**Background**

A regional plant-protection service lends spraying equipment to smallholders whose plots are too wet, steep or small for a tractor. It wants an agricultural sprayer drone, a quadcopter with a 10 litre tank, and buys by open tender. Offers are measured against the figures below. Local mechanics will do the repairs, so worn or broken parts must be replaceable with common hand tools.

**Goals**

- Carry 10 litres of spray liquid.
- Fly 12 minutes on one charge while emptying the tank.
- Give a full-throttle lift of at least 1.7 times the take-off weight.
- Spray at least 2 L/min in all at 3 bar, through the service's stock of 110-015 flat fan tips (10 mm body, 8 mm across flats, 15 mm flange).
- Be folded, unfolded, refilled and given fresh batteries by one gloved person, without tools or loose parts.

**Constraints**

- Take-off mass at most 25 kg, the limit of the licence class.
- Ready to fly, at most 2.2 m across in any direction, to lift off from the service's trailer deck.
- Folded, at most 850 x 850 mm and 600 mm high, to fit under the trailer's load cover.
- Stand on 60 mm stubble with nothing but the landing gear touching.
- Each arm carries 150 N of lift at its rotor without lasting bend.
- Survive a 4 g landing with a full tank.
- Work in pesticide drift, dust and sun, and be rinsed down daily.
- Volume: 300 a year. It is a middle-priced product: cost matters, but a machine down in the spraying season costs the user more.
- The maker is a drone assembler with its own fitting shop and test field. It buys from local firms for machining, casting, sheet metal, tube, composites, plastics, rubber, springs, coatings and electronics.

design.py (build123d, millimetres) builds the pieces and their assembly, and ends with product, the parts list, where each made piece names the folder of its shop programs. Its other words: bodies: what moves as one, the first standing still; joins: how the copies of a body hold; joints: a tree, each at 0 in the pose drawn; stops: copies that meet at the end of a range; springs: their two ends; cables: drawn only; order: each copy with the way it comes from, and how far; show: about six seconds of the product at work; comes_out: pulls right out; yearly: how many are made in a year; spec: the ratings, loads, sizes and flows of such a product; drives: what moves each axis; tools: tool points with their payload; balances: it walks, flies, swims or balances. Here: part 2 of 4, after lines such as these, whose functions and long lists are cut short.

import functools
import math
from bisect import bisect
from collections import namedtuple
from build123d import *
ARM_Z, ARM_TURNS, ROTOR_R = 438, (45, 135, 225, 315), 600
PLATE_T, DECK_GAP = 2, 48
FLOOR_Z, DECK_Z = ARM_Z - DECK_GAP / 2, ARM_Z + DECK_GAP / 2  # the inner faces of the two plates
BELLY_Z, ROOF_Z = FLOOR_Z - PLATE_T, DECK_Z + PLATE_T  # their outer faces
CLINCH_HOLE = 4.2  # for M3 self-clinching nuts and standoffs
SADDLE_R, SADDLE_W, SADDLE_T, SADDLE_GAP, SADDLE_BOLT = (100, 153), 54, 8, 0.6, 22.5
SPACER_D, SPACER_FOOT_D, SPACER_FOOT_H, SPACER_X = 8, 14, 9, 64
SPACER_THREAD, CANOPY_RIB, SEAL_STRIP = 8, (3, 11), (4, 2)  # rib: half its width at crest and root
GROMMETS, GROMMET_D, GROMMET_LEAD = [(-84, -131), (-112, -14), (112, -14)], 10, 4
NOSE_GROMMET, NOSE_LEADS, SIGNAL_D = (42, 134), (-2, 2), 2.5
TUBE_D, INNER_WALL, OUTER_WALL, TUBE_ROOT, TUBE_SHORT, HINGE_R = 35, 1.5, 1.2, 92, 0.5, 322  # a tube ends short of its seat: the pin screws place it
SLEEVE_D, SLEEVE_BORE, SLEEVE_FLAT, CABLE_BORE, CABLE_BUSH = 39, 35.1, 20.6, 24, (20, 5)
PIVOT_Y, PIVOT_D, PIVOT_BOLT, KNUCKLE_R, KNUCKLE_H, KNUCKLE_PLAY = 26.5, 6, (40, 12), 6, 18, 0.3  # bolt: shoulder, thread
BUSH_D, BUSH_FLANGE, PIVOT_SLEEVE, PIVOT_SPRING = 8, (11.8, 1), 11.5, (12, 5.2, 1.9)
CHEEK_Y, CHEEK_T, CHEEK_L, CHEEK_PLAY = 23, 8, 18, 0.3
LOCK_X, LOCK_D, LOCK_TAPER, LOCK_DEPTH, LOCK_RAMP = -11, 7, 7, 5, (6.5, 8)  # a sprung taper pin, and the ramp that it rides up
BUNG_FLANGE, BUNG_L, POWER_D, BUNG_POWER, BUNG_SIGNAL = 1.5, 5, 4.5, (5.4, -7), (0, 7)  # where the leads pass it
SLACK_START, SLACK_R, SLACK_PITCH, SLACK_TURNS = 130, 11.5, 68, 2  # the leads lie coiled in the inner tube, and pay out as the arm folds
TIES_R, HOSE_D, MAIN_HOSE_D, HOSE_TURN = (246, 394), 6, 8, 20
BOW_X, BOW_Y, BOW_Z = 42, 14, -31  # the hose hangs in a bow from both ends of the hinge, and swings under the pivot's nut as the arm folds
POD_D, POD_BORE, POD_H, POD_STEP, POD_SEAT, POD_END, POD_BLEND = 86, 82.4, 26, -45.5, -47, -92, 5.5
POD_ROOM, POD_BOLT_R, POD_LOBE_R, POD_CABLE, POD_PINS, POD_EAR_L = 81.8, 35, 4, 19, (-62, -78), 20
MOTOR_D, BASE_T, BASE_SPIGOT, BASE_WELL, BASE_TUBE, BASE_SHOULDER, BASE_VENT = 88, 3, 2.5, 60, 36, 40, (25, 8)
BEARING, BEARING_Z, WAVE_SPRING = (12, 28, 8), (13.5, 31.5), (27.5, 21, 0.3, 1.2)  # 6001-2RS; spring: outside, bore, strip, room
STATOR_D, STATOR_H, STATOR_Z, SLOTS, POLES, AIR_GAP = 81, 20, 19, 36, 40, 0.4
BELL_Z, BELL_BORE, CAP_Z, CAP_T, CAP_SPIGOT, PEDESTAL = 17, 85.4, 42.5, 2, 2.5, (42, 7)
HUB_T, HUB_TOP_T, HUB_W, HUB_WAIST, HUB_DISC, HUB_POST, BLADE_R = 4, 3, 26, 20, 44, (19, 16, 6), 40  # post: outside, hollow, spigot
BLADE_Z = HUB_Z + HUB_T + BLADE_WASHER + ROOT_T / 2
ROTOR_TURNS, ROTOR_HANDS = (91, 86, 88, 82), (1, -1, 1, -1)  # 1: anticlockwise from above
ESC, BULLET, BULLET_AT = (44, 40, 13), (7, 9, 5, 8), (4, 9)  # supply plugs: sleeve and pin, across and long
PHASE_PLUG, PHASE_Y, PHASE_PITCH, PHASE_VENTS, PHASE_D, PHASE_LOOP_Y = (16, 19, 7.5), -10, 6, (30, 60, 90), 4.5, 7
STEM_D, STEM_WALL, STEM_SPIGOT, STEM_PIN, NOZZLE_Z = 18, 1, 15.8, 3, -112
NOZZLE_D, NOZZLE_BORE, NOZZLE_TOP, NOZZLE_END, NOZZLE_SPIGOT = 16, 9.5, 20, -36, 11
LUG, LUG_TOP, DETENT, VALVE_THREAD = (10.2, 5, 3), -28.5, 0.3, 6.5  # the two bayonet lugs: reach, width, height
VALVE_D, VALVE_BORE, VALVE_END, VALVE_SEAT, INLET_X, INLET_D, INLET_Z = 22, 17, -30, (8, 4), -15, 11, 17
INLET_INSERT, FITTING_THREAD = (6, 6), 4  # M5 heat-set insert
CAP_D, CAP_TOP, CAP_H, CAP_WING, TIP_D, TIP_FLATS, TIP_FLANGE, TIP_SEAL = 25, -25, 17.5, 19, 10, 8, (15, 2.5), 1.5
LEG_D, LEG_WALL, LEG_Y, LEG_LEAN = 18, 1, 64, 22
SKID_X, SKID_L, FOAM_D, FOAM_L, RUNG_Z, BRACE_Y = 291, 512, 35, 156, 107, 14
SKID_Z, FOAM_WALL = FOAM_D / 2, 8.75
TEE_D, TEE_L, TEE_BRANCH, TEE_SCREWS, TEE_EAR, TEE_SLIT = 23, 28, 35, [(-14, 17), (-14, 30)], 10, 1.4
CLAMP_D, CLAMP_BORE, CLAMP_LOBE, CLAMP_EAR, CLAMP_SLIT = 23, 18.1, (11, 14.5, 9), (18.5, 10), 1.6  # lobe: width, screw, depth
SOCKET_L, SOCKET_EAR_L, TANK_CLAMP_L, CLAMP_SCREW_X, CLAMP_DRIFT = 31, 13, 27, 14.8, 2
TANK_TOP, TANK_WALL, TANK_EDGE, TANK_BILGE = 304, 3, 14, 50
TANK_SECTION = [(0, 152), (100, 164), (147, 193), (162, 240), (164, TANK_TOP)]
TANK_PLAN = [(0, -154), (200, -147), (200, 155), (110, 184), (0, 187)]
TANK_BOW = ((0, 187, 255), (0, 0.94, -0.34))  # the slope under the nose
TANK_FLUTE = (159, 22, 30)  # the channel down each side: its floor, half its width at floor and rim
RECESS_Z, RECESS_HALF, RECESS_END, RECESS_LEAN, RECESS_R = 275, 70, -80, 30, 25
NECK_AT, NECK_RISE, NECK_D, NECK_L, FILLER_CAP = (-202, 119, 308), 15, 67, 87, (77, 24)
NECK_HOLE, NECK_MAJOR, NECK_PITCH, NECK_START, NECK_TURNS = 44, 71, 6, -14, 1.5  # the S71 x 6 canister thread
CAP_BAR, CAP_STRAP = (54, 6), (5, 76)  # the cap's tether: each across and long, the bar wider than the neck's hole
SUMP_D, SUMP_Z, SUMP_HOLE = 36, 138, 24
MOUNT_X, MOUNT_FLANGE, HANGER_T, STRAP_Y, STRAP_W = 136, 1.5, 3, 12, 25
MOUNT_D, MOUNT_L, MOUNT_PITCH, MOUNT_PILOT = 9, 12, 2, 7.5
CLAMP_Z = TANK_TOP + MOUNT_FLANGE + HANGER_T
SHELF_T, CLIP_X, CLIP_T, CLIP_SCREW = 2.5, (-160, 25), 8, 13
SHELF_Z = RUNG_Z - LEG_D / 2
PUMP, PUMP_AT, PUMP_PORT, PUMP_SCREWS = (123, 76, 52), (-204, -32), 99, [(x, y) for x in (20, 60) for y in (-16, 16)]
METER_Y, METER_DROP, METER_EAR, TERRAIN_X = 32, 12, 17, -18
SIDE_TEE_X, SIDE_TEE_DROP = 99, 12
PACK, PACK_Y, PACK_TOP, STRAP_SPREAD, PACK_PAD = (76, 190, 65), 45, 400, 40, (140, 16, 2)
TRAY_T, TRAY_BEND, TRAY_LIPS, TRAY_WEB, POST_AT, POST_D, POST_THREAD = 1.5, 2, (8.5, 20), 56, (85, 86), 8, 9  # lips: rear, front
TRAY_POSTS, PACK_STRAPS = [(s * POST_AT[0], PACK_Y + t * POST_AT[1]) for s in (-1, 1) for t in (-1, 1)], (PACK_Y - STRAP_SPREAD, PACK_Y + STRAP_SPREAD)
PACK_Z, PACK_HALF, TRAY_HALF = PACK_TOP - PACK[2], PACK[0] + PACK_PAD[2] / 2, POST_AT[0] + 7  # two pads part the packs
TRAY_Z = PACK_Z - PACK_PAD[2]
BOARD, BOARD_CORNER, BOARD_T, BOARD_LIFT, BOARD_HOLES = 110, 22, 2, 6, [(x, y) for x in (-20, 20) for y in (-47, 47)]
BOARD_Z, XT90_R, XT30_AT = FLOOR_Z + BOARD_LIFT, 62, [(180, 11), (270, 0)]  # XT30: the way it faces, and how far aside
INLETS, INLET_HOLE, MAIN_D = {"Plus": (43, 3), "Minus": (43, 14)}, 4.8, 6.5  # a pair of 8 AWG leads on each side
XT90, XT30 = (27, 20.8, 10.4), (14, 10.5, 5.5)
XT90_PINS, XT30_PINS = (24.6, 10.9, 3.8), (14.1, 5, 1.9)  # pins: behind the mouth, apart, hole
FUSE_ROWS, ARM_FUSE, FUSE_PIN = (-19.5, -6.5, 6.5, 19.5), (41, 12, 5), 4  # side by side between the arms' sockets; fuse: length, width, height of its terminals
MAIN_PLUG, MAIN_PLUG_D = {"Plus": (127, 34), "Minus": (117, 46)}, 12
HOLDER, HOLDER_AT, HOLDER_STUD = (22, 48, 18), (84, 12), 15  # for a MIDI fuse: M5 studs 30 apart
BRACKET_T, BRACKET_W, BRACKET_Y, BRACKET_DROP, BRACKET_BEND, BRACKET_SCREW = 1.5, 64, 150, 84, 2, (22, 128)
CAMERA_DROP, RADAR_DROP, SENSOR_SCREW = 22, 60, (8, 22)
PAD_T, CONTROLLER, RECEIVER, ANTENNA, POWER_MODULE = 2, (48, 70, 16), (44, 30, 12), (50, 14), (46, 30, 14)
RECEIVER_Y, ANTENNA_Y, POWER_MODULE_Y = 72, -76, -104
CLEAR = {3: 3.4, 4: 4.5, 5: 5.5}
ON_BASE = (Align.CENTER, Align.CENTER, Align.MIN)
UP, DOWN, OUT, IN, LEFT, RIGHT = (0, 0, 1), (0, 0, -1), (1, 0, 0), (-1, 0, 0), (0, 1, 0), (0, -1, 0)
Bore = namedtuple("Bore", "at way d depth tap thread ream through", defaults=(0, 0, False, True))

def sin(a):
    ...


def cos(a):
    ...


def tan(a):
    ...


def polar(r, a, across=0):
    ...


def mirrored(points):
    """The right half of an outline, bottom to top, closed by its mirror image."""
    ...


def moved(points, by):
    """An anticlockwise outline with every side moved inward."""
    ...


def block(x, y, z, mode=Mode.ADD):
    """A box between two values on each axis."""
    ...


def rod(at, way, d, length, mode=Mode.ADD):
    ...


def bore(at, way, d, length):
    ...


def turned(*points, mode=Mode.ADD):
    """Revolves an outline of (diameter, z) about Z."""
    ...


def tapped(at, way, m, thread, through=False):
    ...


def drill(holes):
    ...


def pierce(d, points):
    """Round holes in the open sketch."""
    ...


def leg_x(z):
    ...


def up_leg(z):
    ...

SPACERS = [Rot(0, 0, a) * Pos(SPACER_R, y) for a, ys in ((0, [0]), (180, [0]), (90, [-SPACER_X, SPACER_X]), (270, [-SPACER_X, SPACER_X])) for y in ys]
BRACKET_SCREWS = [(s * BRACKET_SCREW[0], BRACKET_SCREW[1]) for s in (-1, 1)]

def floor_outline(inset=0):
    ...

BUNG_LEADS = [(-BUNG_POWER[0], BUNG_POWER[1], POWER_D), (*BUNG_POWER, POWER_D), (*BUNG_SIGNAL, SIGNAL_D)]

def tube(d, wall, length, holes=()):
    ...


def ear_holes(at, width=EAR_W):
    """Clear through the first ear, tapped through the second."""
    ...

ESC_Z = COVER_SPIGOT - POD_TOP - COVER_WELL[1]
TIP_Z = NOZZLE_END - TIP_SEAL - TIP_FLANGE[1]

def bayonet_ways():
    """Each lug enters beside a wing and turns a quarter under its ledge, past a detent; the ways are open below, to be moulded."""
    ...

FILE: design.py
def make_nozzle_cap():
    """A quarter-turn cap; the keyed hole in its floor sets the fan's direction."""
    low = CAP_TOP - CAP_H
    with BuildPart() as cap:
        turned((0, low), (CAP_D - 1.2, low), (CAP_D - 0.6, low + 0.6), (CAP_D, CAP_TOP), (0, CAP_TOP))
        for turn, reach, thick in ((90, CAP_WING, 4), (0, CAP_D / 2 + 2, 4)):  # two wings and two ribs
            with BuildSketch(Plane.XY.offset(CAP_TOP)):
                SlotOverall(2 * reach, thick, rotation=turn)
            extrude(amount=4 - CAP_H, taper=1.5)
        turned((0, TIP_Z), (NOZZLE_D + 0.25, TIP_Z), (NOZZLE_D + 0.6, CAP_TOP), (0, CAP_TOP), mode=Mode.SUBTRACT)
        extrude(Pos(0, 0, low) * tip_section(0.25), TIP_Z - low, mode=Mode.SUBTRACT)
        add(bayonet_ways(), mode=Mode.SUBTRACT)
    return cap.part


def tip_section(play):
    with BuildSketch() as section:
        Circle((TIP_D + play) / 2)
        Rectangle(TIP_FLATS + play, 2 * TIP_D, mode=Mode.INTERSECT)
    return section.sketch


# ---------------------------------------------------------------- landing gear
LEG_L, RUNG_L, BRACE_L = up_leg(BELLY_Z) - LEG_D / 2, 2 * LEG_Y - LEG_D, 2 * leg_x(RUNG_Z) - LEG_D
PLUMB = (sin(LEG_LEAN), 0, cos(LEG_LEAN))  # upright, as a leaning leg sees it
LEVEL = Plane((0, 0, 0), x_dir=(cos(LEG_LEAN), 0, -sin(LEG_LEAN)), z_dir=PLUMB)
SOCKET_EAR, TANK_CLAMP_EARS = SOCKET_EAR_L / 2 - SOCKET_L, (5, TANK_CLAMP_L - 6)
SOCKET_HOLES = [*ear_holes((CLAMP_SCREW_X, SOCKET_EAR), CLAMP_EAR[1]),
                *(tapped(tuple(LEVEL.from_local_coords((CLAMP_DRIFT, s * CLAMP_LOBE[1]))), tuple(-LEVEL.z_dir), 4, 7.5) for s in (-1, 1))]
TANK_CLAMP_HOLES = [*(h for z in TANK_CLAMP_EARS for h in ear_holes((CLAMP_SCREW_X, z), CLAMP_EAR[1])),
                    *(tapped(tuple(LEVEL.from_local_coords((-CLAMP_DRIFT, s * CLAMP_LOBE[1]))), PLUMB, 4, 8.2) for s in (-1, 1))]


def make_leg():
    """Mitred at the top, to bear on the lower plate."""
    with BuildPart() as leg:
        rod((0, 0, 0), DOWN, LEG_D, LEG_L)
        rod((0, 0, 0), UP, LEG_D, LEG_D)
        bore((0, 0, LEG_D), DOWN, LEG_D - 2 * LEG_WALL, LEG_L + LEG_D)
        split(bisect_by=LEVEL, keep=Keep.BOTTOM)
    return leg.part


def make_skid():
    return tube(LEG_D, LEG_WALL, SKID_L)


def make_rung():
    return tube(LEG_D, LEG_WALL, RUNG_L)


def make_brace():
    return tube(LEG_D, LEG_WALL, BRACE_L)


def make_skid_sleeve():
    return tube(FOAM_D, FOAM_WALL, FOAM_L)


def make_tee():
    """Slit down one side from the branch to the run, so that two screws pinch both tubes."""
    (x, low), (_, high) = TEE_SCREWS
    with BuildPart() as tee:
        rod((-TEE_L / 2, 0, 0), OUT, TEE_D, TEE_L)
        rod((0, 0, 0), UP, TEE_D - 0.2, TEE_BRANCH)
        with BuildSketch(Plane.XZ):
            with Locations((x - 4, low - 4)):
                RectangleRounded(4 - x, high - low + 8, 3.5, align=Align.MIN)
        extrude(amount=TEE_EAR / 2, both=True, taper=2)
        bore((-TEE_L / 2, 0, 0), OUT, LEG_D, TEE_L)
        bore((0, 0, 0), UP, LEG_D, TEE_BRANCH)
        block((-TEE_L, 0), (-TEE_SLIT / 2, TEE_SLIT / 2), (0, TEE_BRANCH), Mode.SUBTRACT)
        drill([Bore((x, -TEE_EAR / 2, z), LEFT, CLEAR[3], TEE_EAR) for x, z in TEE_SCREWS])
    return tee.part


def clamp_section():
    """One extrusion serves the leg sockets and the tank clamps: a ring, two screw lobes and the rib that is slit into ears."""
    width, screw, depth = CLAMP_LOBE
    with BuildSketch() as section:
        Circle(CLAMP_D / 2)
        RectangleRounded(width, 2 * screw + depth, 2)
        RectangleRounded(*CLAMP_EAR, 1, align=(Align.MIN, Align.CENTER))
        pierce(CLAMP_BORE, [(0, 0)])
    return section.sketch


def slit_clamp(length):
    extrude(Pos(0, 0, -length) * clamp_section(), 2 * length)
    block((0, CLAMP_D), (-CLAMP_SLIT / 2, CLAMP_SLIT / 2), (-length, length), Mode.SUBTRACT)


def make_leg_socket():
    with BuildPart() as clamp:
        slit_clamp(SOCKET_L)
        split(bisect_by=LEVEL, keep=Keep.BOTTOM)
        block((CLAMP_D / 2, CLAMP_D), (-CLAMP_D, CLAMP_D), (SOCKET_EAR_L - SOCKET_L, 0), Mode.SUBTRACT)
        drill(SOCKET_HOLES)
    return clamp.part


def make_tank_clamp():
    with BuildPart() as clamp:
        slit_clamp(TANK_CLAMP_L)
        split(bisect_by=LEVEL, keep=Keep.TOP)
        drill(TANK_CLAMP_HOLES)
    return clamp.part


# ---------------------------------------------------------------- tank and what hangs on the gear
NECK = Plane(NECK_AT, x_dir=LEFT, z_dir=(-cos(NECK_RISE), 0, sin(NECK_RISE)))
MOUNTS = [(s * MOUNT_X, y) for s in (1, -1) for y in (-LEG_Y, LEG_Y)]
INSERTS = [Pos(x, y, TANK_TOP) for x, y in [*MOUNTS, (-MOUNT_X, STRAP_Y)]]
TANK_MOUTHS = [Bore((0, 0, SUMP_Z), UP, SUMP_HOLE, TANK_WALL + 1), Bore(NECK_AT, tuple(-NECK.z_dir), NECK_HOLE, TANK_WALL + 1)]
METER_X = PUMP_AT[0] + PUMP_PORT
SHELF_SCREWS = {"clip": [(x, BRACE_Y + s * CLIP_SCREW) for x in CLIP_X for s in (-1, 1)], "meter": [(METER_X + s * METER_EAR, METER_Y) for s in (-1, 1)],
                "radar": [(TERRAIN_X + s * SENSOR_SCREW[1], -6) for s in (-1, 1)], "pump": [(PUMP_AT[0] + x, PUMP_AT[1] + y) for x, y in PUMP_SCREWS]}
CLIP_HOLES = [tapped((s * CLIP_SCREW, 0.5 - LEG_D / 2, CLIP_T / 2), LEFT, 3, 8) for s in (-1, 1)]


def ridge(root, crest, start, turns):
    """A coarse thread about Z, from its root diameter to its crest; in half turns."""
    with BuildPart() as helix:
        with BuildLine() as path:
            Helix(NECK_PITCH, NECK_PITCH / 2, root / 2)
        with BuildSketch(Plane.XZ) as section:
            Polygon((root / 2, -1.6), (crest / 2, -0.7), (crest / 2, 0.7), (root / 2, 1.6), align=None)
        sweep(section.sketch, path.line, is_frenet=True)
    return [Pos(0, 0, start + k * NECK_PITCH / 2) * Rot(0, 0, 45 + 180 * k) * helix.part for k in range(round(2 * turns))]


@functools.cache
def tank_body(inset):
    """The closed moulding: its outside (0) or its inside (the wall)."""
    with BuildPart() as body:
        with BuildSketch(Plane.XZ) as section:
            Polygon(*moved(mirrored(TANK_SECTION), TANK_EDGE), align=None)
            fillet(section.vertices().filter_by(lambda v: v.Y < RECESS_Z and abs(v.X) > 1), TANK_BILGE)
        extrude(amount=200, both=True)
        with BuildSketch():
            Polygon(*moved(mirrored(TANK_PLAN), TANK_EDGE), align=None)
        extrude(amount=TANK_TOP, mode=Mode.INTERSECT)
        split(bisect_by=Plane(TANK_BOW[0], z_dir=TANK_BOW[1]).offset(-TANK_EDGE), keep=Keep.BOTTOM)
        offset(amount=TANK_EDGE - inset)
        with BuildPart(mode=Mode.SUBTRACT) as recess:
            for z in (RECESS_Z - inset, TANK_TOP + 20):
                grown = inset / cos(RECESS_LEAN) + (z - RECESS_Z) * tan(RECESS_LEAN)
                with BuildSketch(Plane.XY.offset(z)):
                    with Locations((0, RECESS_END + 150)):
                        RectangleRounded(2 * (RECESS_HALF + grown), 2 * (150 + grown), RECESS_R + grown)
            loft(ruled=True)
            fillet(recess.faces().sort_by(Axis.Z)[0].edges(), 10 + inset)
        fillet(body.edges(Select.NEW), 8 - inset)
        floor, narrow, wide = TANK_FLUTE
        for side in (-1, 1):
            with BuildSketch(Plane((0, STRAP_Y, SUMP_Z))):
                Polygon(*[(side * (x - inset), side * y) for x, y in ((floor, narrow), (floor, -narrow), (floor + 6, -wide), (floor + 6, wide))], align=None)
            extrude(amount=TANK_TOP - SUMP_Z, mode=Mode.SUBTRACT)
        with BuildPart():
            with BuildSketch(Plane(NECK.offset(-NECK_L).origin, x_dir=NECK.z_dir, z_dir=NECK.y_dir)):
                SlotCenterPoint((NECK_L / 2, 0), (0, 0), NECK_D - 2 * inset)
                split(bisect_by=Plane.XZ)
            revolve(axis=Axis(NECK.origin, NECK.z_dir))
            split(bisect_by=NECK.offset(-inset), keep=Keep.BOTTOM)
        if not inset:
            add([NECK * half for half in ridge(NECK_D - 1, NECK_MAJOR, NECK_START, NECK_TURNS)])
        rod((0, 0, SUMP_Z + inset), UP, SUMP_D - 2 * inset, 40)
        with BuildPart(mode=Mode.PRIVATE) as pocket:
            rod((0, 0, 0), DOWN, MOUNT_PILOT + 2 * inset, MOUNT_L + 1 + inset)
            fillet(pocket.faces().sort_by(Axis.Z)[0].edges(), 0.8 + inset)
        add([place * pocket.part for place in INSERTS], mode=Mode.SUBTRACT)
    return body.part


def make_tank():
    """It holds 11 litres under the filler's lip. The wall closes over five pockets for the inserts; neck and sump are opened after moulding."""
    with BuildPart() as tank:
        add(tank_body(0))
        add(tank_body(TANK_WALL), mode=Mode.SUBTRACT)
        drill(TANK_MOUTHS)
    return tank.part


def make_tank_hanger():
    """Forks round a leg under its clamp, and reaches over the tank's rim."""
    reach, half = MOUNT_X - leg_x(CLAMP_Z), CLAMP_LOBE[1] + 5
    with BuildPart() as hanger:
        with BuildSketch() as outline:
            Polygon((5, -half), (5, half), (-10, half), (reach - 8, 7), (reach - 8, -7), (-10, -half), align=None)
            fillet(outline.vertices(), 3)
            with Locations((10, 0)):
                SlotCenterToCenter(21, LEG_D + 0.8, mode=Mode.SUBTRACT)
            pierce(CLEAR[4], [(-CLAMP_DRIFT, s * CLAMP_LOBE[1]) for s in (-1, 1)])
            pierce(CLEAR[5], [(reach, 0)])
        extrude(amount=HANGER_T)
    return hanger.part


def make_pump_shelf():
    with BuildPart() as shelf:
        with BuildSketch() as outline:
            Polygon((-192, -56), (-132, -56), (-110, -16), (34, -16), (34, 39), (-170, 39), (-192, -8), align=None)
            fillet(outline.vertices(), 5)
            pierce(CLEAR[3], SHELF_SCREWS["clip"] + SHELF_SCREWS["meter"] + SHELF_SCREWS["radar"])
            pierce(CLEAR[4], SHELF_SCREWS["pump"])
            pierce(22, [(-164, -32), (-130, 8), (-18, 18)])
            pierce(30, [(-66, 12), (-98, 5)])
        extrude(amount=SHELF_T)
    return shelf.part


def make_brace_clip():
    """Stands half a millimetre clear of the shelf, so that its screws squeeze the brace."""
    foot, half = 0.5 - LEG_D / 2, CLIP_SCREW + 4
    with BuildPart() as clip:
        with BuildSketch():
            Polygon(*mirrored([(half, foot), (half, 5), (6, LEG_D / 2 + 4)]), align=None)
            with Locations((0, -LEG_D / 2)):
                SlotCenterToCenter(LEG_D, LEG_D, rotation=90, mode=Mode.SUBTRACT)
        extrude(amount=CLIP_T)
        drill(CLIP_HOLES)
    return clip.part


# ---------------------------------------------------------------- supply and sensors
POST_L = BELLY_Z - TRAY_Z
BRACKET_ROOT = BRACKET_SCREW[1] - 8
BRACKET_HOLES = [(s * x, drop) for x, drop in zip(SENSOR_SCREW, (CAMERA_DROP, RADAR_DROP)) for s in (-1, 1)]


TRAY_END = PACK[1] / 2 + 1  # to the inside of each lip
TRAY_WEBS = [PACK_Y + k * TRAY_WEB for k in (-1.5, -0.5, 0.5, 1.5)]


def tray_floor():
    """The flat part, between the two bends."""
    with BuildSketch() as floor:
        with Locations((0, PACK_Y)):
            Rectangle(2 * TRAY_HALF, 2 * (TRAY_END - TRAY_BEND))
            with GridLocations(PACK[0] - 4, TRAY_WEB, 2, 3):
                RectangleRounded(PACK[0] - 16, TRAY_WEB - PACK_PAD[1], 8, mode=Mode.SUBTRACT)
        pierce(CLEAR[4], TRAY_POSTS)
        with Locations(*[(s * (PACK_HALF + 2), y) for s in (-1, 1) for y in PACK_STRAPS]):
            RectangleRounded(4, STRAP_W + 2, 1, mode=Mode.SUBTRACT)
    return floor.sketch


def make_battery_tray():
    """The packs are lifted over the low rear lip, and lie between it and the front one."""
    with BuildPart() as tray:
        extrude(tray_floor(), TRAY_T)
        for way, high in zip((-1, 1), TRAY_LIPS):
            with BuildSketch(Plane((0, PACK_Y + way * (TRAY_END - TRAY_BEND), TRAY_BEND + TRAY_T), x_dir=(0, way, 0), z_dir=(way, 0, 0))):
                Circle(TRAY_BEND + TRAY_T)
                Circle(TRAY_BEND, mode=Mode.SUBTRACT)
                Rectangle(high, high, align=(Align.MIN, Align.MAX), mode=Mode.INTERSECT)
                with Locations((TRAY_BEND, 0)):
                    Rectangle(TRAY_T, high - TRAY_BEND - TRAY_T, align=Align.MIN)
            extrude(amount=TRAY_HALF, both=True)
    return tray.part


def make_tray_post():
    with BuildPart() as post:
        rod((0, 0, 0), UP, POST_D, POST_L)
        drill([tapped((0, 0, 0), UP, 4, POST_THREAD), tapped((0, 0, POST_L), DOWN, 4, POST_THREAD)])
    return post.part


def make_sensor_bracket():
    """Hangs from the nose of the lower plate, with the camera above the obstacle radar."""
    with BuildPart() as bracket:
        with BuildSketch(Plane.YZ) as side:
            Polygon((BRACKET_ROOT, 0), (BRACKET_ROOT, -BRACKET_T), (BRACKET_Y - BRACKET_T, -BRACKET_T), (BRACKET_Y - BRACKET_T, -BRACKET_DROP),
                    (BRACKET_Y, -BRACKET_DROP), (BRACKET_Y, 0), align=None)
            fillet(side.vertices().sort_by_distance((BRACKET_Y, 0))[0], BRACKET_BEND + BRACKET_T)
            fillet(side.vertices().sort_by_distance((BRACKET_Y - BRACKET_T, -BRACKET_T))[0], BRACKET_BEND)
        extrude(amount=BRACKET_W / 2, both=True)
        drill([*(Bore((x, y, 0), DOWN, CLEAR[3], BRACKET_T) for x, y in BRACKET_SCREWS), *(Bore((x, BRACKET_Y, -drop), RIGHT, CLEAR[3], BRACKET_T) for x, drop in BRACKET_HOLES)])
    return bracket.part


def board_outline():
    half = BOARD / 2
    return mirrored([(half - BOARD_CORNER, -half), (half, BOARD_CORNER - half), (half, half - BOARD_CORNER), (half - BOARD_CORNER, half)])


def xt90_pin(turn, side):
    return polar(XT90_R - XT90_PINS[0], turn, side * XT90_PINS[1] / 2)


def xt30_pin(turn, aside, side):
    return polar(BOARD / 2 - XT30_PINS[0], turn, aside + side * XT30_PINS[1] / 2)


def make_power_board():
    with BuildPart() as board:
        with BuildSketch():
            Polygon(*board_outline(), align=None)
            pierce(3.2, BOARD_HOLES)
            pierce(INLET_HOLE, [(s * x, y) for x, y in INLETS.values() for s in (-1, 1)])
            pierce(XT90_PINS[2], [xt90_pin(turn, s) for turn in ARM_TURNS for s in (-1, 1)])
            pierce(XT30_PINS[2], [xt30_pin(*at, s) for at in XT30_AT for s in (-1, 1)])
            pierce(FUSE_PIN, [(s * HOLDER_STUD, y) for s in (-1, 1) for y in FUSE_ROWS])
        extrude(amount=BOARD_T)
    return board.part


# ---------------------------------------------------------------- bought parts
def hexagon_socket(z, across, depth):
    with BuildSketch(Plane.XY.offset(z)) as key:
        RegularPolygon(across / 2, 6, major_radius=False)
    extrude(key.sketch, -depth, mode=Mode.SUBTRACT)


@functools.cache
def cap_screw(m, length):
    head = {3: 5.5, 4: 7, 5: 8.5}[m]
    with BuildPart() as screw:
        turned((0, -length), (m, -length), (m, 0), (head, 0), (head, 0.9 * m), (head * 0.9, m), (0, m))
        hexagon_socket(m, {3: 2.5, 4: 3, 5: 4}[m], m / 2)
    return screw.part


@functools.cache
def button_screw(m, length):
    head, high = 1.9 * m, 0.55 * m
    with BuildPart() as screw:
        turned((0, -length), (m, -length), (m, 0), (head, 0), (head, 0.15 * high), (0.85 * head, 0.55 * high), (0.5 * head, high), (0, high))
        hexagon_socket(high, {3: 2, 4: 2.5, 5: 3}[m], high * 0.6)
    return screw.part


@functools.cache
def locknut(m):
    across, flats, high = {3: (5.5, 2.4, 4), 4: (7, 3.2, 5), 5: (8, 4.7, 6.2)}[m]
    with BuildPart() as nut:
        with BuildSketch():
            RegularPolygon(across / 2, 6, major_radius=False)
        extrude(amount=flats)
        rod((0, 0, flats), UP, across - 0.4, high - flats)
        bore((0, 0, 0), UP, m, high)
    return nut.part


def shoulder_screw(shoulder, length):
    """6 mm, M5. Its shoulder ends inside the lower plate or lug, so that the lock nut sets the friction of a blade or an arm."""
    with BuildPart() as bolt:
        turned((0, -shoulder - length), (5, -shoulder - length), (5, -shoulder), (5.98, -shoulder), (5.98, 0), (10, 0), (10, 4), (9, 4.5), (0, 4.5))
        hexagon_socket(4.5, 3, 2.5)
    return bolt.part


def dowel(d, length):
    with BuildPart() as pin:
        turned((0, 0), (d - 0.8, 0), (d, 0.4), (d, length - 0.4), (d - 0.8, length), (0, length))
    return pin.part


def make_pivot_bush():
    """The arm's friction is on the two flanges: disc springs draw the bolt's sleeve down on one, and the other onto the lower lug."""
    (flange, thick), outside, inside, long = BUSH_FLANGE, BUSH_D + 0.03, PIVOT_D + 0.04, KNUCKLE_H / 2 - 1
    with BuildPart() as bush:
        turned((inside, -long), (outside, -long), (outside, 0), (flange, 0), (flange, thick), (inside, thick))
    return bush.part


def make_wave_spring():
    outside, inside, strip, room = WAVE_SPRING
    rise = (room + 0.3 - strip) / 2
    with BuildPart() as spring:
        for start in (0, 180):
            rims = [Edge.make_spline([Vector(*polar(d / 2, a), rise * (1 - cos(3 * a))) for a in range(start, start + 181, 10)]) for d in (outside, inside)]
            add(Solid.extrude(Face.make_surface_from_curves(*rims), (0, 0, strip)))
    return spring.part


def stator_section():
    with BuildSketch() as section:
        Circle(STATOR_D / 2)
        Circle(STATOR_D / 2 - 1.2, mode=Mode.SUBTRACT)
        with PolarLocations(STATOR_D / 2, SLOTS, 180 / SLOTS):
            Rectangle(4, 1.8, mode=Mode.SUBTRACT)
        with PolarLocations(STATOR_D / 2 - 6, SLOTS):
            Rectangle(10.4, 2.6)
        Circle(STATOR_D / 2 - 10.5)
        Circle(STATOR_D / 2 - 13.5, mode=Mode.SUBTRACT)
        with PolarLocations(BASE_TUBE / 2 + 5, 6):
            Rectangle(10, 4)
        Circle(BASE_SHOULDER / 2 + 0.5)
        Circle(BASE_TUBE / 2, mode=Mode.SUBTRACT)
    return section.sketch


def make_stator():
    with BuildPart() as stator:
        extrude(stator_section(), STATOR_H)
    return stator.part


def make_winding():
    """A coil on every tooth, joined by the ring below, which has a tab for each phase lead."""
    middle = STATOR_D / 2 - 5.7
    with BuildPart() as winding:
        with PolarLocations(middle, SLOTS):
            with Locations((0, 0, -2)):
                Box(7.6, 5.1, STATOR_H + 4, align=ON_BASE)
        with PolarLocations(middle, SLOTS):
            Box(8, 2.6, STATOR_H, align=ON_BASE, mode=Mode.SUBTRACT)
        turned((57, -2), (63, -2), (63, -0.5), (57, -0.5))
        for turn in PHASE_VENTS:
            with Locations(Rot(0, 0, turn) * Pos(BASE_VENT[0] + 1.5, 0, -2)):
                Box(8, 5, 1.5, align=ON_BASE)
    return winding.part


def make_magnet_ring():
    with BuildPart() as ring:
        with BuildSketch():
            Circle(BELL_BORE / 2 - 0.03)
            Circle(STATOR_D / 2 + AIR_GAP, mode=Mode.SUBTRACT)
            with PolarLocations(STATOR_D / 2 + AIR_GAP, POLES):
                Rectangle(2.6, 1, mode=Mode.SUBTRACT)
        extrude(amount=STATOR_H)
    return ring.part


def case(length, width, high, radius=3, edge=1):
    """A plain housing with rounded corners, standing on z = 0."""
    with BuildPart() as housing:
        with BuildSketch():
            RectangleRounded(length, width, radius)
        extrude(amount=high)
        if edge:
            chamfer(housing.faces().sort_by(Axis.Z)[-1].edges(), edge)
    return housing.part


def make_speed_controller():
    """Two bullet sockets face the arm, and the motor's socket lies on top: all are plugged from above, with the motor lifted."""
    long, wide, high = PHASE_PLUG
    with BuildPart() as unit:
        add(case(*ESC, 6))
        block((long / 2, long + 1), (PHASE_Y - wide / 2, PHASE_Y + wide / 2), (ESC[2] - 2, ESC[2] + high + 0.5))
        extrude(Pos(long / 2, PHASE_Y, ESC[2] + 0.5 + high / 2) * plug_section(wide - 2, high - 2), long / 2, dir=OUT, mode=Mode.SUBTRACT)
        for side in (-1, 1):
            bore((-ESC[0] / 2, side * BULLET_AT[0], BULLET_AT[1]), OUT, BULLET[2], BULLET[3] + 0.5)
    return unit.part


def make_bullet():
    sleeve, long, pin, deep = BULLET
    with BuildPart() as plug:
        turned((0, -deep), (pin - 1, -deep), (pin + 0.04, 1 - deep), (pin + 0.04, 0), (sleeve, 0), (sleeve, long - 1), (sleeve - 1.5, long), (0, long))
    return plug.part


def make_battery():
    """Its two leads and its balance socket are at the rear."""
    with BuildPart() as pack:
        add(case(*PACK, 4, 0))
        block((-17, 17), (-PACK[1] / 2, 6 - PACK[1] / 2), (PACK[2] - 14, PACK[2] - 8), Mode.SUBTRACT)
    return pack.part


def make_seal_strip():
    """Lies round the lower plate's edge, under the canopy's foot, and gives way to the spacers."""
    with BuildPart() as strip:
        with BuildSketch():
            add(floor_outline())
            add(floor_outline(SEAL_STRIP[0]), mode=Mode.SUBTRACT)
            pierce(SPACER_FOOT_D, SPACERS)
        extrude(amount=SEAL_STRIP[1])
    return strip.part


def make_flight_controller():
    with BuildPart() as unit:
        add(case(*CONTROLLER))
        for side in (-1, 1):  # the rows of sockets
            block((side * (CONTROLLER[0] / 2 - 7), side * (CONTROLLER[0] / 2 - 3)), (-28, 28), (CONTROLLER[2] - 2, CONTROLLER[2]), Mode.SUBTRACT)
    return unit.part


def make_antenna():
    d, high = ANTENNA
    with BuildPart() as puck:
        turned((0, 0), (d, 0), (d, high - 5), (d - 10, high), (0, high))
    return puck.part


def sensor(width, high, deep, screws, lens=0):
    """Looks along +z; two M3 holes in its back."""
    with BuildPart() as unit:
        add(case(width, high, deep, 4, 2))
        if lens:
            turned((0, deep), (lens, deep), (lens, deep + 6), (lens - 3, deep + 6), (lens - 4, deep + 5), (0, deep + 5))
        for x in (-screws, screws):
            bore((x, 0, 0), UP, 3, 7)
    return unit.part


def plug_section(width, high):
    """Two corners are cut off, so that it goes in one way only."""
    with BuildSketch(Plane.YZ) as section:
        Rectangle(width, high)
        chamfer(section.vertices().group_by(Axis.X)[-1], high / 4)
    return section.sketch


def xt_socket(length, width, high):
    """Its mouth is at x = 0, and it lies on z = 0."""
    with BuildPart() as part:
        extrude(Pos(0, 0, high / 2) * plug_section(width, high), length, dir=IN)
        extrude(Pos(0, 0, high / 2) * plug_section(width - 2, high - 2), length / 2, dir=IN, mode=Mode.SUBTRACT)
    return part.part


def xt_plug(length, width, high):
    with BuildPart() as part:
        extrude(Pos(0, 0, high / 2) * plug_section(width, high), length / 2, dir=OUT)
        extrude(Pos(0, 0, high / 2) * plug_section(width - 1.94, high - 1.94), length / 2 - 0.5, dir=IN)
    return part.part


def make_main_socket():
    with BuildPart() as part:
        turned((0, 3), (MAIN_PLUG_D + 3, 3), (MAIN_PLUG_D + 3, 0), (MAIN_PLUG_D - 0.2, 0), (MAIN_PLUG_D - 0.2, -PLATE_T), (MAIN_PLUG_D - 1, -20), (7, -20), (7, -6), (0, -6))
    return part.part

def make_main_plug():
    with BuildPart() as part:
        turned((0, -7), (7.02, -7), (7.02, -20), (MAIN_PLUG_D + 1, -20), (MAIN_PLUG_D + 1, -38), (MAIN_PLUG_D - 3, -43), (0, -43))
    return part.part


def grommet(d, places):
    """Closes on leads of this diameter."""
    with BuildPart() as part:
        turned((0, 1.5), (GROMMET_D + 2, 1.5), (GROMMET_D + 2, 0), (GROMMET_D, 0), (GROMMET_D, -PLATE_T), (GROMMET_D + 1.2, -PLATE_T), (GROMMET_D, -PLATE_T - 1.2), (0, -PLATE_T - 1.2))
        for x in places:
            bore((x, 0, 1.5), DOWN, d, 5)
    return part.part


def make_pod_grommet():
    with BuildPart() as part:
        turned((15, 1.5), (POD_CABLE + 4, 1.5), (POD_CABLE + 4, 0), (POD_CABLE + 0.5, 0), (POD_CABLE + 0.5, -7), (POD_CABLE - 1, -8), (15, -8))
    return part.part


def make_clinch_nut():
    with BuildPart() as nut:
        turned((3, -0.9), (CLINCH_HOLE, -0.9), (CLINCH_HOLE, 0), (6.3, 0), (6.3, 1.5), (3, 1.5))
    return nut.part


def make_inlet_insert():
    d, long = INLET_INSERT
    with BuildPart() as insert:
        turned((5, -long), (d, -long), (d, 0), (5, 0))
    return insert.part


def make_holder():
    """The two studs lie under its lid; two M3 inserts in its foot."""
    with BuildPart() as holder:
        add(case(*HOLDER))
        for y in (-HOLDER_STUD, HOLDER_STUD):
            bore((0, y, 0), UP, 3, 7)
    return holder.part


def make_arm_fuse():
    """Screwed to two terminals, which are soldered into the power board."""
    long, wide, high = ARM_FUSE
    with BuildPart() as fuse:
        block((-long / 2, long / 2), (-wide / 2, wide / 2), (high, high + 1))
        block((-8, 8), (-wide / 2, wide / 2), (high - 2, high + 5))
        for x in (-HOLDER_STUD, HOLDER_STUD):
            block((x - 5, x + 5), (-5, 5), (0, high))
            rod((x, 0, high + 1), UP, 9, 3)
    return fuse.part


def make_pack_strap():
    """Runs over both packs, through the tray's slots and back under it."""
    high = PACK_TOP - TRAY_Z + TRAY_T
    with BuildPart() as strap:
        with BuildSketch(Plane.XZ):
            with Locations((0, high / 2)):
                RectangleRounded(2 * PACK_HALF + 3, high + 3, 1.5)
                Rectangle(2 * PACK_HALF, high, mode=Mode.SUBTRACT)
        extrude(amount=STRAP_W / 2, both=True)
    return strap.part


def make_tank_strap():
    """The pull tab on the tank's left rim."""
    top = TANK_TOP + MOUNT_FLANGE
    path = [(-98, top + 1), (-122, top), (-150, top), (-166, top - 3), (-169, top - 26)]
    with BuildPart() as strap:
        with BuildSketch(Plane.XZ):
            Polygon(*path[::-1], *[(x - (1.6 if x < -160 else 0), z + 1.6) for x, z in path], align=None)
        extrude(amount=STRAP_W / 2, both=True)
        bore((-MOUNT_X, 0, top), UP, CLEAR[5], 2)
    return strap.part


def loop_section(big, small, grow):
    """The outline of a band drawn round a tube and the hose that lies under it."""
    apart = (big + small) / 2 + 0.1
    lean, r0, r1 = math.degrees(math.asin((big - small) / 2 / apart)), big / 2 + grow, small / 2 + grow
    with BuildSketch(Plane.YZ) as section:
        with BuildLine():
            a, b = (r0 * cos(lean), -r0 * sin(lean)), (r1 * cos(lean), -apart - r1 * sin(lean))
            ThreePointArc(a, (0, r0), (-a[0], a[1]))
            ThreePointArc(b, (0, -apart - r1), (-b[0], b[1]))
            Line(a, b)
            Line((-a[0], a[1]), (-b[0], b[1]))
        make_face()
    return section.sketch


def cable_tie(big, small):
    under = -big / 2 - small - 0.6
    with BuildPart() as tie:
        extrude(loop_section(big, small, 1), 1.8, both=True)
        block((-2.6, 2.6), (-2.6, 2.6), (under, under - 5))
        extrude(loop_section(big, small, 0), 3, both=True, mode=Mode.SUBTRACT)
    return tie.part


def make_skid_plug():
    bore_d = LEG_D - 2 * LEG_WALL
    with BuildPart() as plug:
        turned((11, -12), (bore_d - 1, -12), (bore_d + 0.6, -10), (bore_d + 0.6, 0), (26, 0), (26, 2), (22, 4), (12, 4), (11, 3), (0, 3), (0, 0), (11, 0))
    return plug.part


def make_tank_insert():
    """The hanger bears on its flange."""
    with BuildPart() as insert:
        turned((5, -MOUNT_L), (MOUNT_D, -MOUNT_L), (MOUNT_D, 0), (MOUNT_D + 4, 0), (MOUNT_D + 4, MOUNT_FLANGE), (5, MOUNT_FLANGE))
    return insert.part


GASKET_T, GASKET_SQUEEZE = 1.6, 0.4  # 2 thick before the cap is screwed down


def make_filler_cap():
    d, high = FILLER_CAP
    top = GASKET_T + 3
    with BuildPart() as cap:
        turned((0, top + 1.5), (d - 20, top + 1), (d - 4, top), (d, top - 2), (d, top - high), (0, top - high))
        bore((0, 0, GASKET_T), DOWN, NECK_MAJOR + 0.8, high)
        add(ridge(NECK_MAJOR + 1.6, NECK_D + 0.8, NECK_START - 2.3, 1))
        bore((15, 0, 0), UP, 1.5, high)  # the vent, beside the tether
    return cap.part


def make_cap_tether():
    """Its bar lies loose in the tank and turns with the cap, but is too wide to follow it out."""
    (wide, thick), (d, long) = CAP_BAR, CAP_STRAP
    with BuildPart() as tether:
        rod((0, 0, GASKET_T), DOWN, 12, 2)
        rod((0, 0, GASKET_T), DOWN, d, long)
        rod((-wide / 2, 0, GASKET_T - long), OUT, thick, wide)
    return tether.part


SUMP_PORT = (0, -26, SUMP_Z - 11)


def make_sump_bush():
    with BuildPart() as bush:
        turned((19, -2), (32, -2), (32, 0), (SUMP_HOLE + 0.2, 0), (SUMP_HOLE + 0.2, TANK_WALL), (SUMP_HOLE + 1.6, TANK_WALL + 1), (SUMP_HOLE - 1, 8), (19, 8))
    return bush.part


def make_strainer():
    """An elbow whose stem swells the sump's bush, with a mesh thimble on top and a push-in port for 8 mm hose."""
    port = SUMP_PORT[2] - SUMP_Z
    with BuildPart() as bowl:
        turned((0, port - 5.5), (16, port - 5.5), (18, -4.5), (26, -4.5), (26, -2), (19.6, -2), (19.6, 9), (18, 10), (17, 26), (0, 26))
        rod((0, 0, port), RIGHT, 11, -SUMP_PORT[1])
        turned((0, port - 3), (10, port - 3), (10, -2), (15, -2), (14.5, 24.5), (0, 24.5), mode=Mode.SUBTRACT)
        bore((0, 0, port), RIGHT, 6, -SUMP_PORT[1])
        for turn in (0, 60, 120):
            with Locations(Rot(0, 0, turn) * Pos(0, 0, 17)):
                Box(22, 4, 13, mode=Mode.SUBTRACT)
    return bowl.part


PUMP_AXIS, PUMP_SPLIT = PUMP[2] / 2, 70


def make_pump_motor():
    with BuildPart() as motor:
        rod((0, 0, PUMP_AXIS), OUT, 48, PUMP_SPLIT)
        block((12, PUMP_SPLIT - 2), (-21, 21), (0, 8))
        bore((6, 0, PUMP_AXIS), OUT, 30, PUMP_SPLIT - 12)
        bore((2, 0, PUMP_AXIS), OUT, 6.05, PUMP_SPLIT)
        for x, y in PUMP_SCREWS:
            bore((x, y, 0), UP, 4, 7)
    return motor.part


def make_pump_head():
    """Three chambers behind the diaphragm, between the two ports."""
    with BuildPart() as head:
        with BuildSketch(Plane.YZ.offset(PUMP_SPLIT)):
            with Locations((0, PUMP_AXIS)):
                RectangleRounded(PUMP[2], PUMP[2], 12)
        extrude(amount=PUMP[0] - PUMP_SPLIT)
        chamfer(head.faces().sort_by(Axis.X)[-1].edges(), 5)
        rod((PUMP_PORT, -PUMP[1] / 2, PUMP_AXIS), LEFT, 14, PUMP[1])
        bore((PUMP_SPLIT, 0, PUMP_AXIS), OUT, 42, 16)
        for turn in (0, 120, 240):
            y, z = polar(12, turn)
            bore((PUMP_SPLIT + 18, y, PUMP_AXIS + z), OUT, 19, 17)
        bore((PUMP_PORT, -PUMP[1] / 2, PUMP_AXIS), LEFT, 6, PUMP[1])
    return head.part


def make_pump_rotor():
    with BuildPart() as rotor:
        rod((2.2, 0, PUMP_AXIS), OUT, 6, PUMP_SPLIT + 6)
        rod((6.2, 0, PUMP_AXIS), OUT, 29, PUMP_SPLIT - 12.4)
        rod((PUMP_SPLIT + 6, 0, PUMP_AXIS), (cos(5), 0, sin(5)), 36, 5)  # the wobble plate
    return rotor.part


METER_PORTS = (26, -56)


def make_flow_meter():
    with BuildPart() as meter:
        block((-11, 11), (-42, 12), (-2 * METER_DROP, 0))
        block((-METER_EAR - 4, METER_EAR + 4), (-4, 4), (-7, 0))
        rod((0, METER_PORTS[0], -METER_DROP), RIGHT, 13, METER_PORTS[0] - METER_PORTS[1])
        bore((0, METER_PORTS[0], -METER_DROP), RIGHT, 6, METER_PORTS[0] - METER_PORTS[1])
        bore((0, METER_PORTS[1], -METER_DROP), LEFT, MAIN_HOSE_D, 12)
        for x in (-METER_EAR, METER_EAR):
            bore((x, 0, 0), DOWN, 3, 7)
    return meter.part


TEE_ARM = 19


def hose_tee(stem):
    """The run lies along Y and the branch along +X; the branch is a plug-in stem, or there is a boss on top for a screw."""
    with BuildPart() as tee:
        rod((0, -TEE_ARM, 0), LEFT, 12, 2 * TEE_ARM)
        rod((0, 0, 0), OUT, 11.5, TEE_ARM)
        if stem:
            rod((TEE_ARM, 0, 0), OUT, MAIN_HOSE_D + 0.02, 11)
        else:
            rod((0, 0, 0), UP, 8, SIDE_TEE_DROP)
            bore((0, 0, SIDE_TEE_DROP), DOWN, 3, 8)
        bore((0, -TEE_ARM, 0), LEFT, 5, 2 * TEE_ARM)
        bore((0, 0, 0), OUT, 4.8, TEE_ARM + 11)
    return tee.part


FITTING_H = 16


def make_hose_fitting():
    with BuildPart() as fitting:
        turned((2.8, -FITTING_THREAD), (5, -FITTING_THREAD), (5, 0), (10, 0), (10, FITTING_H - 3), (8, FITTING_H - 3), (8, FITTING_H - 1), (10, FITTING_H - 1), (10, FITTING_H),
               (HOSE_D + 0.1, FITTING_H), (HOSE_D + 0.1, 4), (2.8, 4))
    return fitting.part


def make_drip_valve():
    with BuildPart() as valve:
        turned((VALVE_D, -VALVE_THREAD), (29, -VALVE_THREAD), (29, 1.5), (26, 3.5), (16, 3.5), (15, 11), (0, 11), (0, 0), (VALVE_D, 0))
        with PolarLocations(14.5, 8):
            with Locations((0, 0, -VALVE_THREAD)):
                Cylinder(1.5, 8, align=ON_BASE)
    return valve.part


def make_fan_tip():
    (d, high), nose = TIP_FLANGE, -10
    with BuildPart() as tip:
        turned((1.1, nose), (TIP_D - 3, nose), (TIP_D, nose + 2), (TIP_D, 0), (d, 0), (d, high), (5, high), (5, nose + 4), (1.1, nose + 2))
        block((-0.6, 0.6), (-TIP_D, TIP_D), (nose, nose + 1.5), Mode.SUBTRACT)
        for side in (-1, 1):
            block((side * TIP_FLATS / 2, side * TIP_D), (-TIP_D, TIP_D), (nose, 0), Mode.SUBTRACT)
    return tip.part


def make_tip_strainer():
    with BuildPart() as strainer:
        turned((6, 0), (TIP_FLANGE[0], 0), (TIP_FLANGE[0], TIP_SEAL + 0.3), (NOZZLE_BORE + 0.8, TIP_SEAL + 0.3), (NOZZLE_BORE + 0.8, 3.5), (NOZZLE_BORE, 4), (7.5, 4), (7.5, 20), (0, 20), (0, 19), (6, 19))
        with Locations((0, 0, 11)):
            Box(9, 2.5, 13, mode=Mode.SUBTRACT)
    return strainer.part


# ---------------------------------------------------------------- where things stand
def seat(at, way):
    """The place of a screw whose shank points this way."""
    return Plane(at, z_dir=-Vector(way)).location


def each(frames, *places):
    return [frame * place for frame in frames for place in places or [Pos()]]


def copies(piece, places):
    return [place * piece for place in places]


def spots(points, z, way=DOWN):
    return [seat((x, y, z), way) for x, y in points]


ARMS = [Pos(0, 0, ARM_Z) * Rot(0, 0, turn) for turn in ARM_TURNS]
HINGES, PODS = each(ARMS, Pos(HINGE_R)), each(ARMS, Pos(ROTOR_R))
NOZZLES, ESCS = each(PODS, Pos(0, 0, NOZZLE_Z)), each(PODS, Pos(0, 0, ESC_Z))
PIVOTS, LOCKS = each(HINGES, Pos(0, PIVOT_Y)), each(HINGES, seat((LOCK_X, -CHEEK_Y, 0), LEFT))
ON_SADDLES = [Plane.YZ.offset(r - SADDLE_T / 2).location for r in SADDLE_R]
BULLETS = [seat((-ESC[0] / 2, side * BULLET_AT[0], BULLET_AT[1]), OUT) for side in (-1, 1)]
PHASE_PLUG_AT = Pos(PHASE_PLUG[0] / 2, PHASE_Y, ESC[2] + 0.5 + PHASE_PLUG[2]) * Rot(0, 180, 0)
ROTORS = [pod * Rot(0, 0, turn) for pod, turn in zip(PODS, ROTOR_TURNS)]
ROOTS = [Rot(0, 0, turn) * Pos(BLADE_R, 0, BLADE_Z) for turn in (0, 180)]
SIDES = [Pos(), Rot(0, 0, 180)]  # right, left
LADDERS = each(SIDES, Pos(SKID_X, 0, SKID_Z) * Rot(0, -LEG_LEAN, 0))
LEGS = each(LADDERS, Pos(0, -LEG_Y), Pos(0, LEG_Y))
SOCKETS, TANK_CLAMPS = each(LEGS, Pos(0, 0, up_leg(BELLY_Z))), each(LEGS, Pos(0, 0, up_leg(CLAMP_Z)))
HANGERS = each(SIDES, *(Pos(leg_x(CLAMP_Z), y, CLAMP_Z - HANGER_T) for y in (-LEG_Y, LEG_Y)))
TEES = [place for side, ladder, way in zip(SIDES, LADDERS, (1, -1)) for place in (  # on each side: two on the skid, two on the rung, one for the brace
    *(ladder * Pos(0, y) * Rot(0, 0, 90) for y in (-LEG_Y, LEG_Y)),
    *(ladder * Plane((0, s * LEG_Y, up_leg(RUNG_Z)), x_dir=UP, z_dir=(0, -s, 0)).location for s in (-1, 1)),
    side * Plane((leg_x(RUNG_Z), way * BRACE_Y, RUNG_Z), x_dir=LEFT, z_dir=IN).location)]
TEE_WAYS = [1, 1, -1, 1, 1] * 2  # the way that the screws point along y, so that their heads face out
SKID_ENDS = each(LADDERS, Rot(0, 0, -90) * Pos(SKID_L / 2), Rot(0, 0, 90) * Pos(SKID_L / 2))
LEG_TIE_Z = 250
LEG_TIES = [Plane((s * leg_x(LEG_TIE_Z), -LEG_Y, LEG_TIE_Z), x_dir=(-s * sin(LEG_LEAN), 0, cos(LEG_LEAN)), z_dir=RIGHT).location for s in (1, -1)]
ON_BOARD = Pos(0, 0, BOARD_Z + BOARD_T)
XT90S = [ON_BOARD * Rot(0, 0, turn) * Pos(XT90_R) for turn in ARM_TURNS]
XT30S = [ON_BOARD * Rot(0, 0, turn) * Pos(BOARD / 2, aside) for turn, aside in XT30_AT]
MAIN_PLUGS = {pole: [Pos(s * x, y, FLOOR_Z) for s in (-1, 1)] for pole, (x, y) in MAIN_PLUG.items()}
PUMP_PLACE, METER = Pos(*PUMP_AT, SHELF_Z), Pos(METER_X, METER_Y, SHELF_Z - SHELF_T)
MAIN_TEE = METER * Pos(0, METER_PORTS[1] - TEE_ARM, -METER_DROP) * Rot(0, 0, 90)
SIDE_TEES = each(SIDES, Pos(SIDE_TEE_X, 0, BELLY_Z - SIDE_TEE_DROP))
HOLDERS = [Pos(s * HOLDER_AT[0], HOLDER_AT[1], FLOOR_Z) for s in (-1, 1)]
HATCH_Z = ROOF_Z + PLATE_T
PADS = [*(Pos(0, y, HATCH_Z) for y in (0, RECEIVER_Y, ANTENNA_Y)), Pos(0, POWER_MODULE_Y, FLOOR_Z)]
ON_PADS = each(PADS, Pos(0, 0, PAD_T))
CAMERA, RADAR = (Plane((0, BRACKET_Y, BELLY_Z - drop), x_dir=OUT, z_dir=LEFT).location for drop in (CAMERA_DROP, RADAR_DROP))
TERRAIN = Pos(TERRAIN_X, SHELF_SCREWS["radar"][0][1], SHELF_Z - SHELF_T) * Rot(180, 0, 0)


def ear_screws(spots, width):
    return [seat((x, -width / 2, z), LEFT) for x, z in spots]


def through_tees(end):
    """The places of the tees' screws (-1) or nuts (1)."""
    return [tee * seat((x, end * way * TEE_EAR / 2, z), (0, -end * way, 0)) for tee, way in zip(TEES, TEE_WAYS) for x, z in TEE_SCREWS]


def pin_screws(x):
    return [seat((x, 0, -way[2] * SLEEVE_FLAT), way) for way in (DOWN, UP)]


# ---------------------------------------------------------------- cables and hoses
def lead(d, finish, *points):
    return {"d": d, "finish": finish, "through": list(points)}


def via(at, way, place=Pos(), body="frame"):
    """A point of a cable and its heading, given in the frame of a place."""
    start = (place * Pos(at)).position
    return [body, tuple(start), tuple(((place * Pos(Vector(at) + Vector(way))).position - start).normalized())]


def arm_leads(i):
    arm, body, pod, plug = ARMS[i], f"arm {i + 1}", PODS[i], XT90S[i]
    side, end = (math.copysign(1, f(ARM_TURNS[i])) for f in (cos, sin))

    def along(y, z):
        """Through the bung, coiled in the inner tube, and on through the hinge to the pod."""
        first = math.degrees(math.atan2(z, y)) + 45
        coil = [via((SLACK_START + SLACK_PITCH * a / 360, *polar(SLACK_R, first + a)), (SLACK_PITCH / math.tau, *polar(0, first + a, SLACK_R)), arm) for a in range(0, 360 * SLACK_TURNS, 90)]
        return [via((TUBE_ROOT - BUNG_FLANGE, y, z), OUT, arm), via((SADDLE_R[0], y, z), OUT, arm), *coil, via((HINGE_R - 22, y * 0.8, z / 2), OUT, arm),
                via((HINGE_R + 12, y * 0.8, z / 2), OUT, arm, body), via((HINGE_R + 120, y, z), OUT, arm, body), via((POD_SEAT, y / 2, z * 0.4), OUT, pod, body)]

    def phase(turn, y):
        """Half a loop over the controller: slack enough to lift the motor 45 mm and reach the plugs."""
        radius, z = PHASE_LOOP_Y - y, ESC_Z + ESC[2] + 0.5 + PHASE_PLUG[2] / 2
        loop = [via((polar(radius, a)[0], PHASE_LOOP_Y + polar(radius, a)[1], z), (*polar(0, a, 1), 0), pod, body) for a in (turn + 35, 180, 225, 270)]
        return [via((*polar(BASE_VENT[0], turn), STATOR_Z - 2), DOWN, pod, body), *loop]

    power = [lead(d, colour, via((XT90[0] / 2, y, XT90[2] / 2), OUT, plug), *along(y, z), via((0, 0, BULLET[1]), DOWN, ESCS[i] * bullet, body))
             for (y, z, d), colour, bullet in zip(BUNG_LEADS, ("red silicone", "black silicone"), BULLETS)]
    signal = lead(SIGNAL_D, "grey plastic", via((side * CONTROLLER[0] / 2, end * 22, 8), (side, 0, 0), ON_PADS[0]), via((side * 46, end * 33, DECK_Z + 1), (side * 0.3, end * 0.4, -1)),
                  *along(*BUNG_SIGNAL), via((-ESC[0] / 2, 12, BULLET_AT[1] + 1), OUT, ESCS[i], body))
    phases = [lead(PHASE_D, colour, *phase(turn, PHASE_Y + k * PHASE_PITCH)) for turn, k, colour in zip(PHASE_VENTS, (1, 0, -1), ("blue silicone", "yellow silicone", "orange silicone"))]
    y, z = polar((TUBE_D + HOSE_D) / 2 + 0.1, HOSE_TURN - 90)
    hose = lead(HOSE_D, "clear", via((side * SIDE_TEE_X, end * TEE_ARM, BELLY_Z - SIDE_TEE_DROP), (0, end, 0)), via((side * (SIDE_TEE_X - 1), end * 80, BELLY_Z - 13), (0, end, 0)),
                via((190, 3, -35), (1, 0, 0.2), arm), via((TIES_R[0], y, z), OUT, arm), via((HINGE_R - BOW_X, BOW_Y, BOW_Z), (1, 0.2, -0.35), arm),
                via((HINGE_R + BOW_X, BOW_Y, BOW_Z), (1, -0.2, 0.35), arm, body), via((TIES_R[1], y, z), OUT, arm, body),
                via((POD_END - 45, y + 2, z - 6), (1, 0, -0.04), pod, body), via((POD_END + 6, 11, -29), (1, 0, -0.05), pod, body), via((POD_STEP, 7, -32), (1, -0.15, -0.2), pod, body),
                via((INLET_X, 0, -62), DOWN, pod, body), via((INLET_X, 0, INLET_Z + FITTING_H), DOWN, NOZZLES[i], body))
    return [*power, signal, *phases, hose]


def riser(side):
    """From the main tee up a rear leg to the tee under the body."""
    lean, y = (-side * sin(LEG_LEAN), 0, cos(LEG_LEAN)), (LEG_D + MAIN_HOSE_D) / 2 + 0.1 - LEG_Y
    return lead(MAIN_HOSE_D, "clear", via((0, -side * TEE_ARM, 0), (0, -side, 0), MAIN_TEE), via((side * 178, -52, 80), (side, 0, 0)), via((side * 217, y, 138), UP),
                via((side * leg_x(LEG_TIE_Z), y, LEG_TIE_Z), lean), via((side * 184, -33, CLAMP_Z + 8), (-side * 0.15, 0.3, 1)), via((TEE_ARM, 0, 0), IN, SIDE_TEES[side < 0]))


def hoop(low, high):
    """Up from the lower terminal, and over in a half circle to the higher one."""
    start = Vector(low.X, low.Y, high.Z)
    crest = (start + high) / 2 + Vector(UP) * (high - start).length / 2
    return [via(tuple(low), UP), via(tuple(start), UP), via(tuple(crest), tuple(high - start)), via(tuple(high), DOWN)]


def battery_leads(side):
    """One pack's plus and minus lie side by side all the way to the board, so that their fields cancel at the compass."""
    k, back = side > 0, PACK_Y - PACK[1] / 2
    front, rear = ((HOLDERS[k] * Pos(0, y, HOLDER[2])).position for y in (HOLDER_STUD, -HOLDER_STUD))
    (plus, minus), (plus_pad, minus_pad) = ([Vector(side * x, y, z) for x, y in places.values()] for places, z in ((MAIN_PLUG, FLOOR_Z + 3), (INLETS, BOARD_Z + BOARD_T)))
    across, crest = (minus_pad - minus) * 0.28, FLOOR_Z + 31
    pack = [lead(MAIN_D, colour, via((side * 56, back, z + 14), RIGHT), via((side * 79, back - 23, z + 10), (side, 0, -0.1)), via((side * 103, back, z + 4), (side * 0.2, 1, -0.1)),
                 via((side * (MAIN_PLUG[pole][0] - 3), MAIN_PLUG[pole][1] - reach, z), (side * 0.15, 1, 0)), via((0, 0, -43), UP, MAIN_PLUGS[pole][k]))
            for pole, colour, z, reach in (("Plus", "red silicone", 349, 22), ("Minus", "black silicone", 342, 29))]
    return [*pack, lead(MAIN_D, "red silicone", *hoop(plus, front)), lead(MAIN_D, "red silicone", *hoop(plus_pad, rear)),
            lead(MAIN_D, "black silicone", via(tuple(minus), UP), via((minus.X - side * 24, minus.Y - 4, crest), (-side, -0.25, 0)),
                 via((minus_pad.X - across.X, minus_pad.Y - across.Y * 1.4, crest), (-side, -0.55, 0)), via(tuple(minus_pad), DOWN))]


def through_floor(at):
    return [via((*at, z), DOWN) for z in (FLOOR_Z + 2, BELLY_Z - 1)]
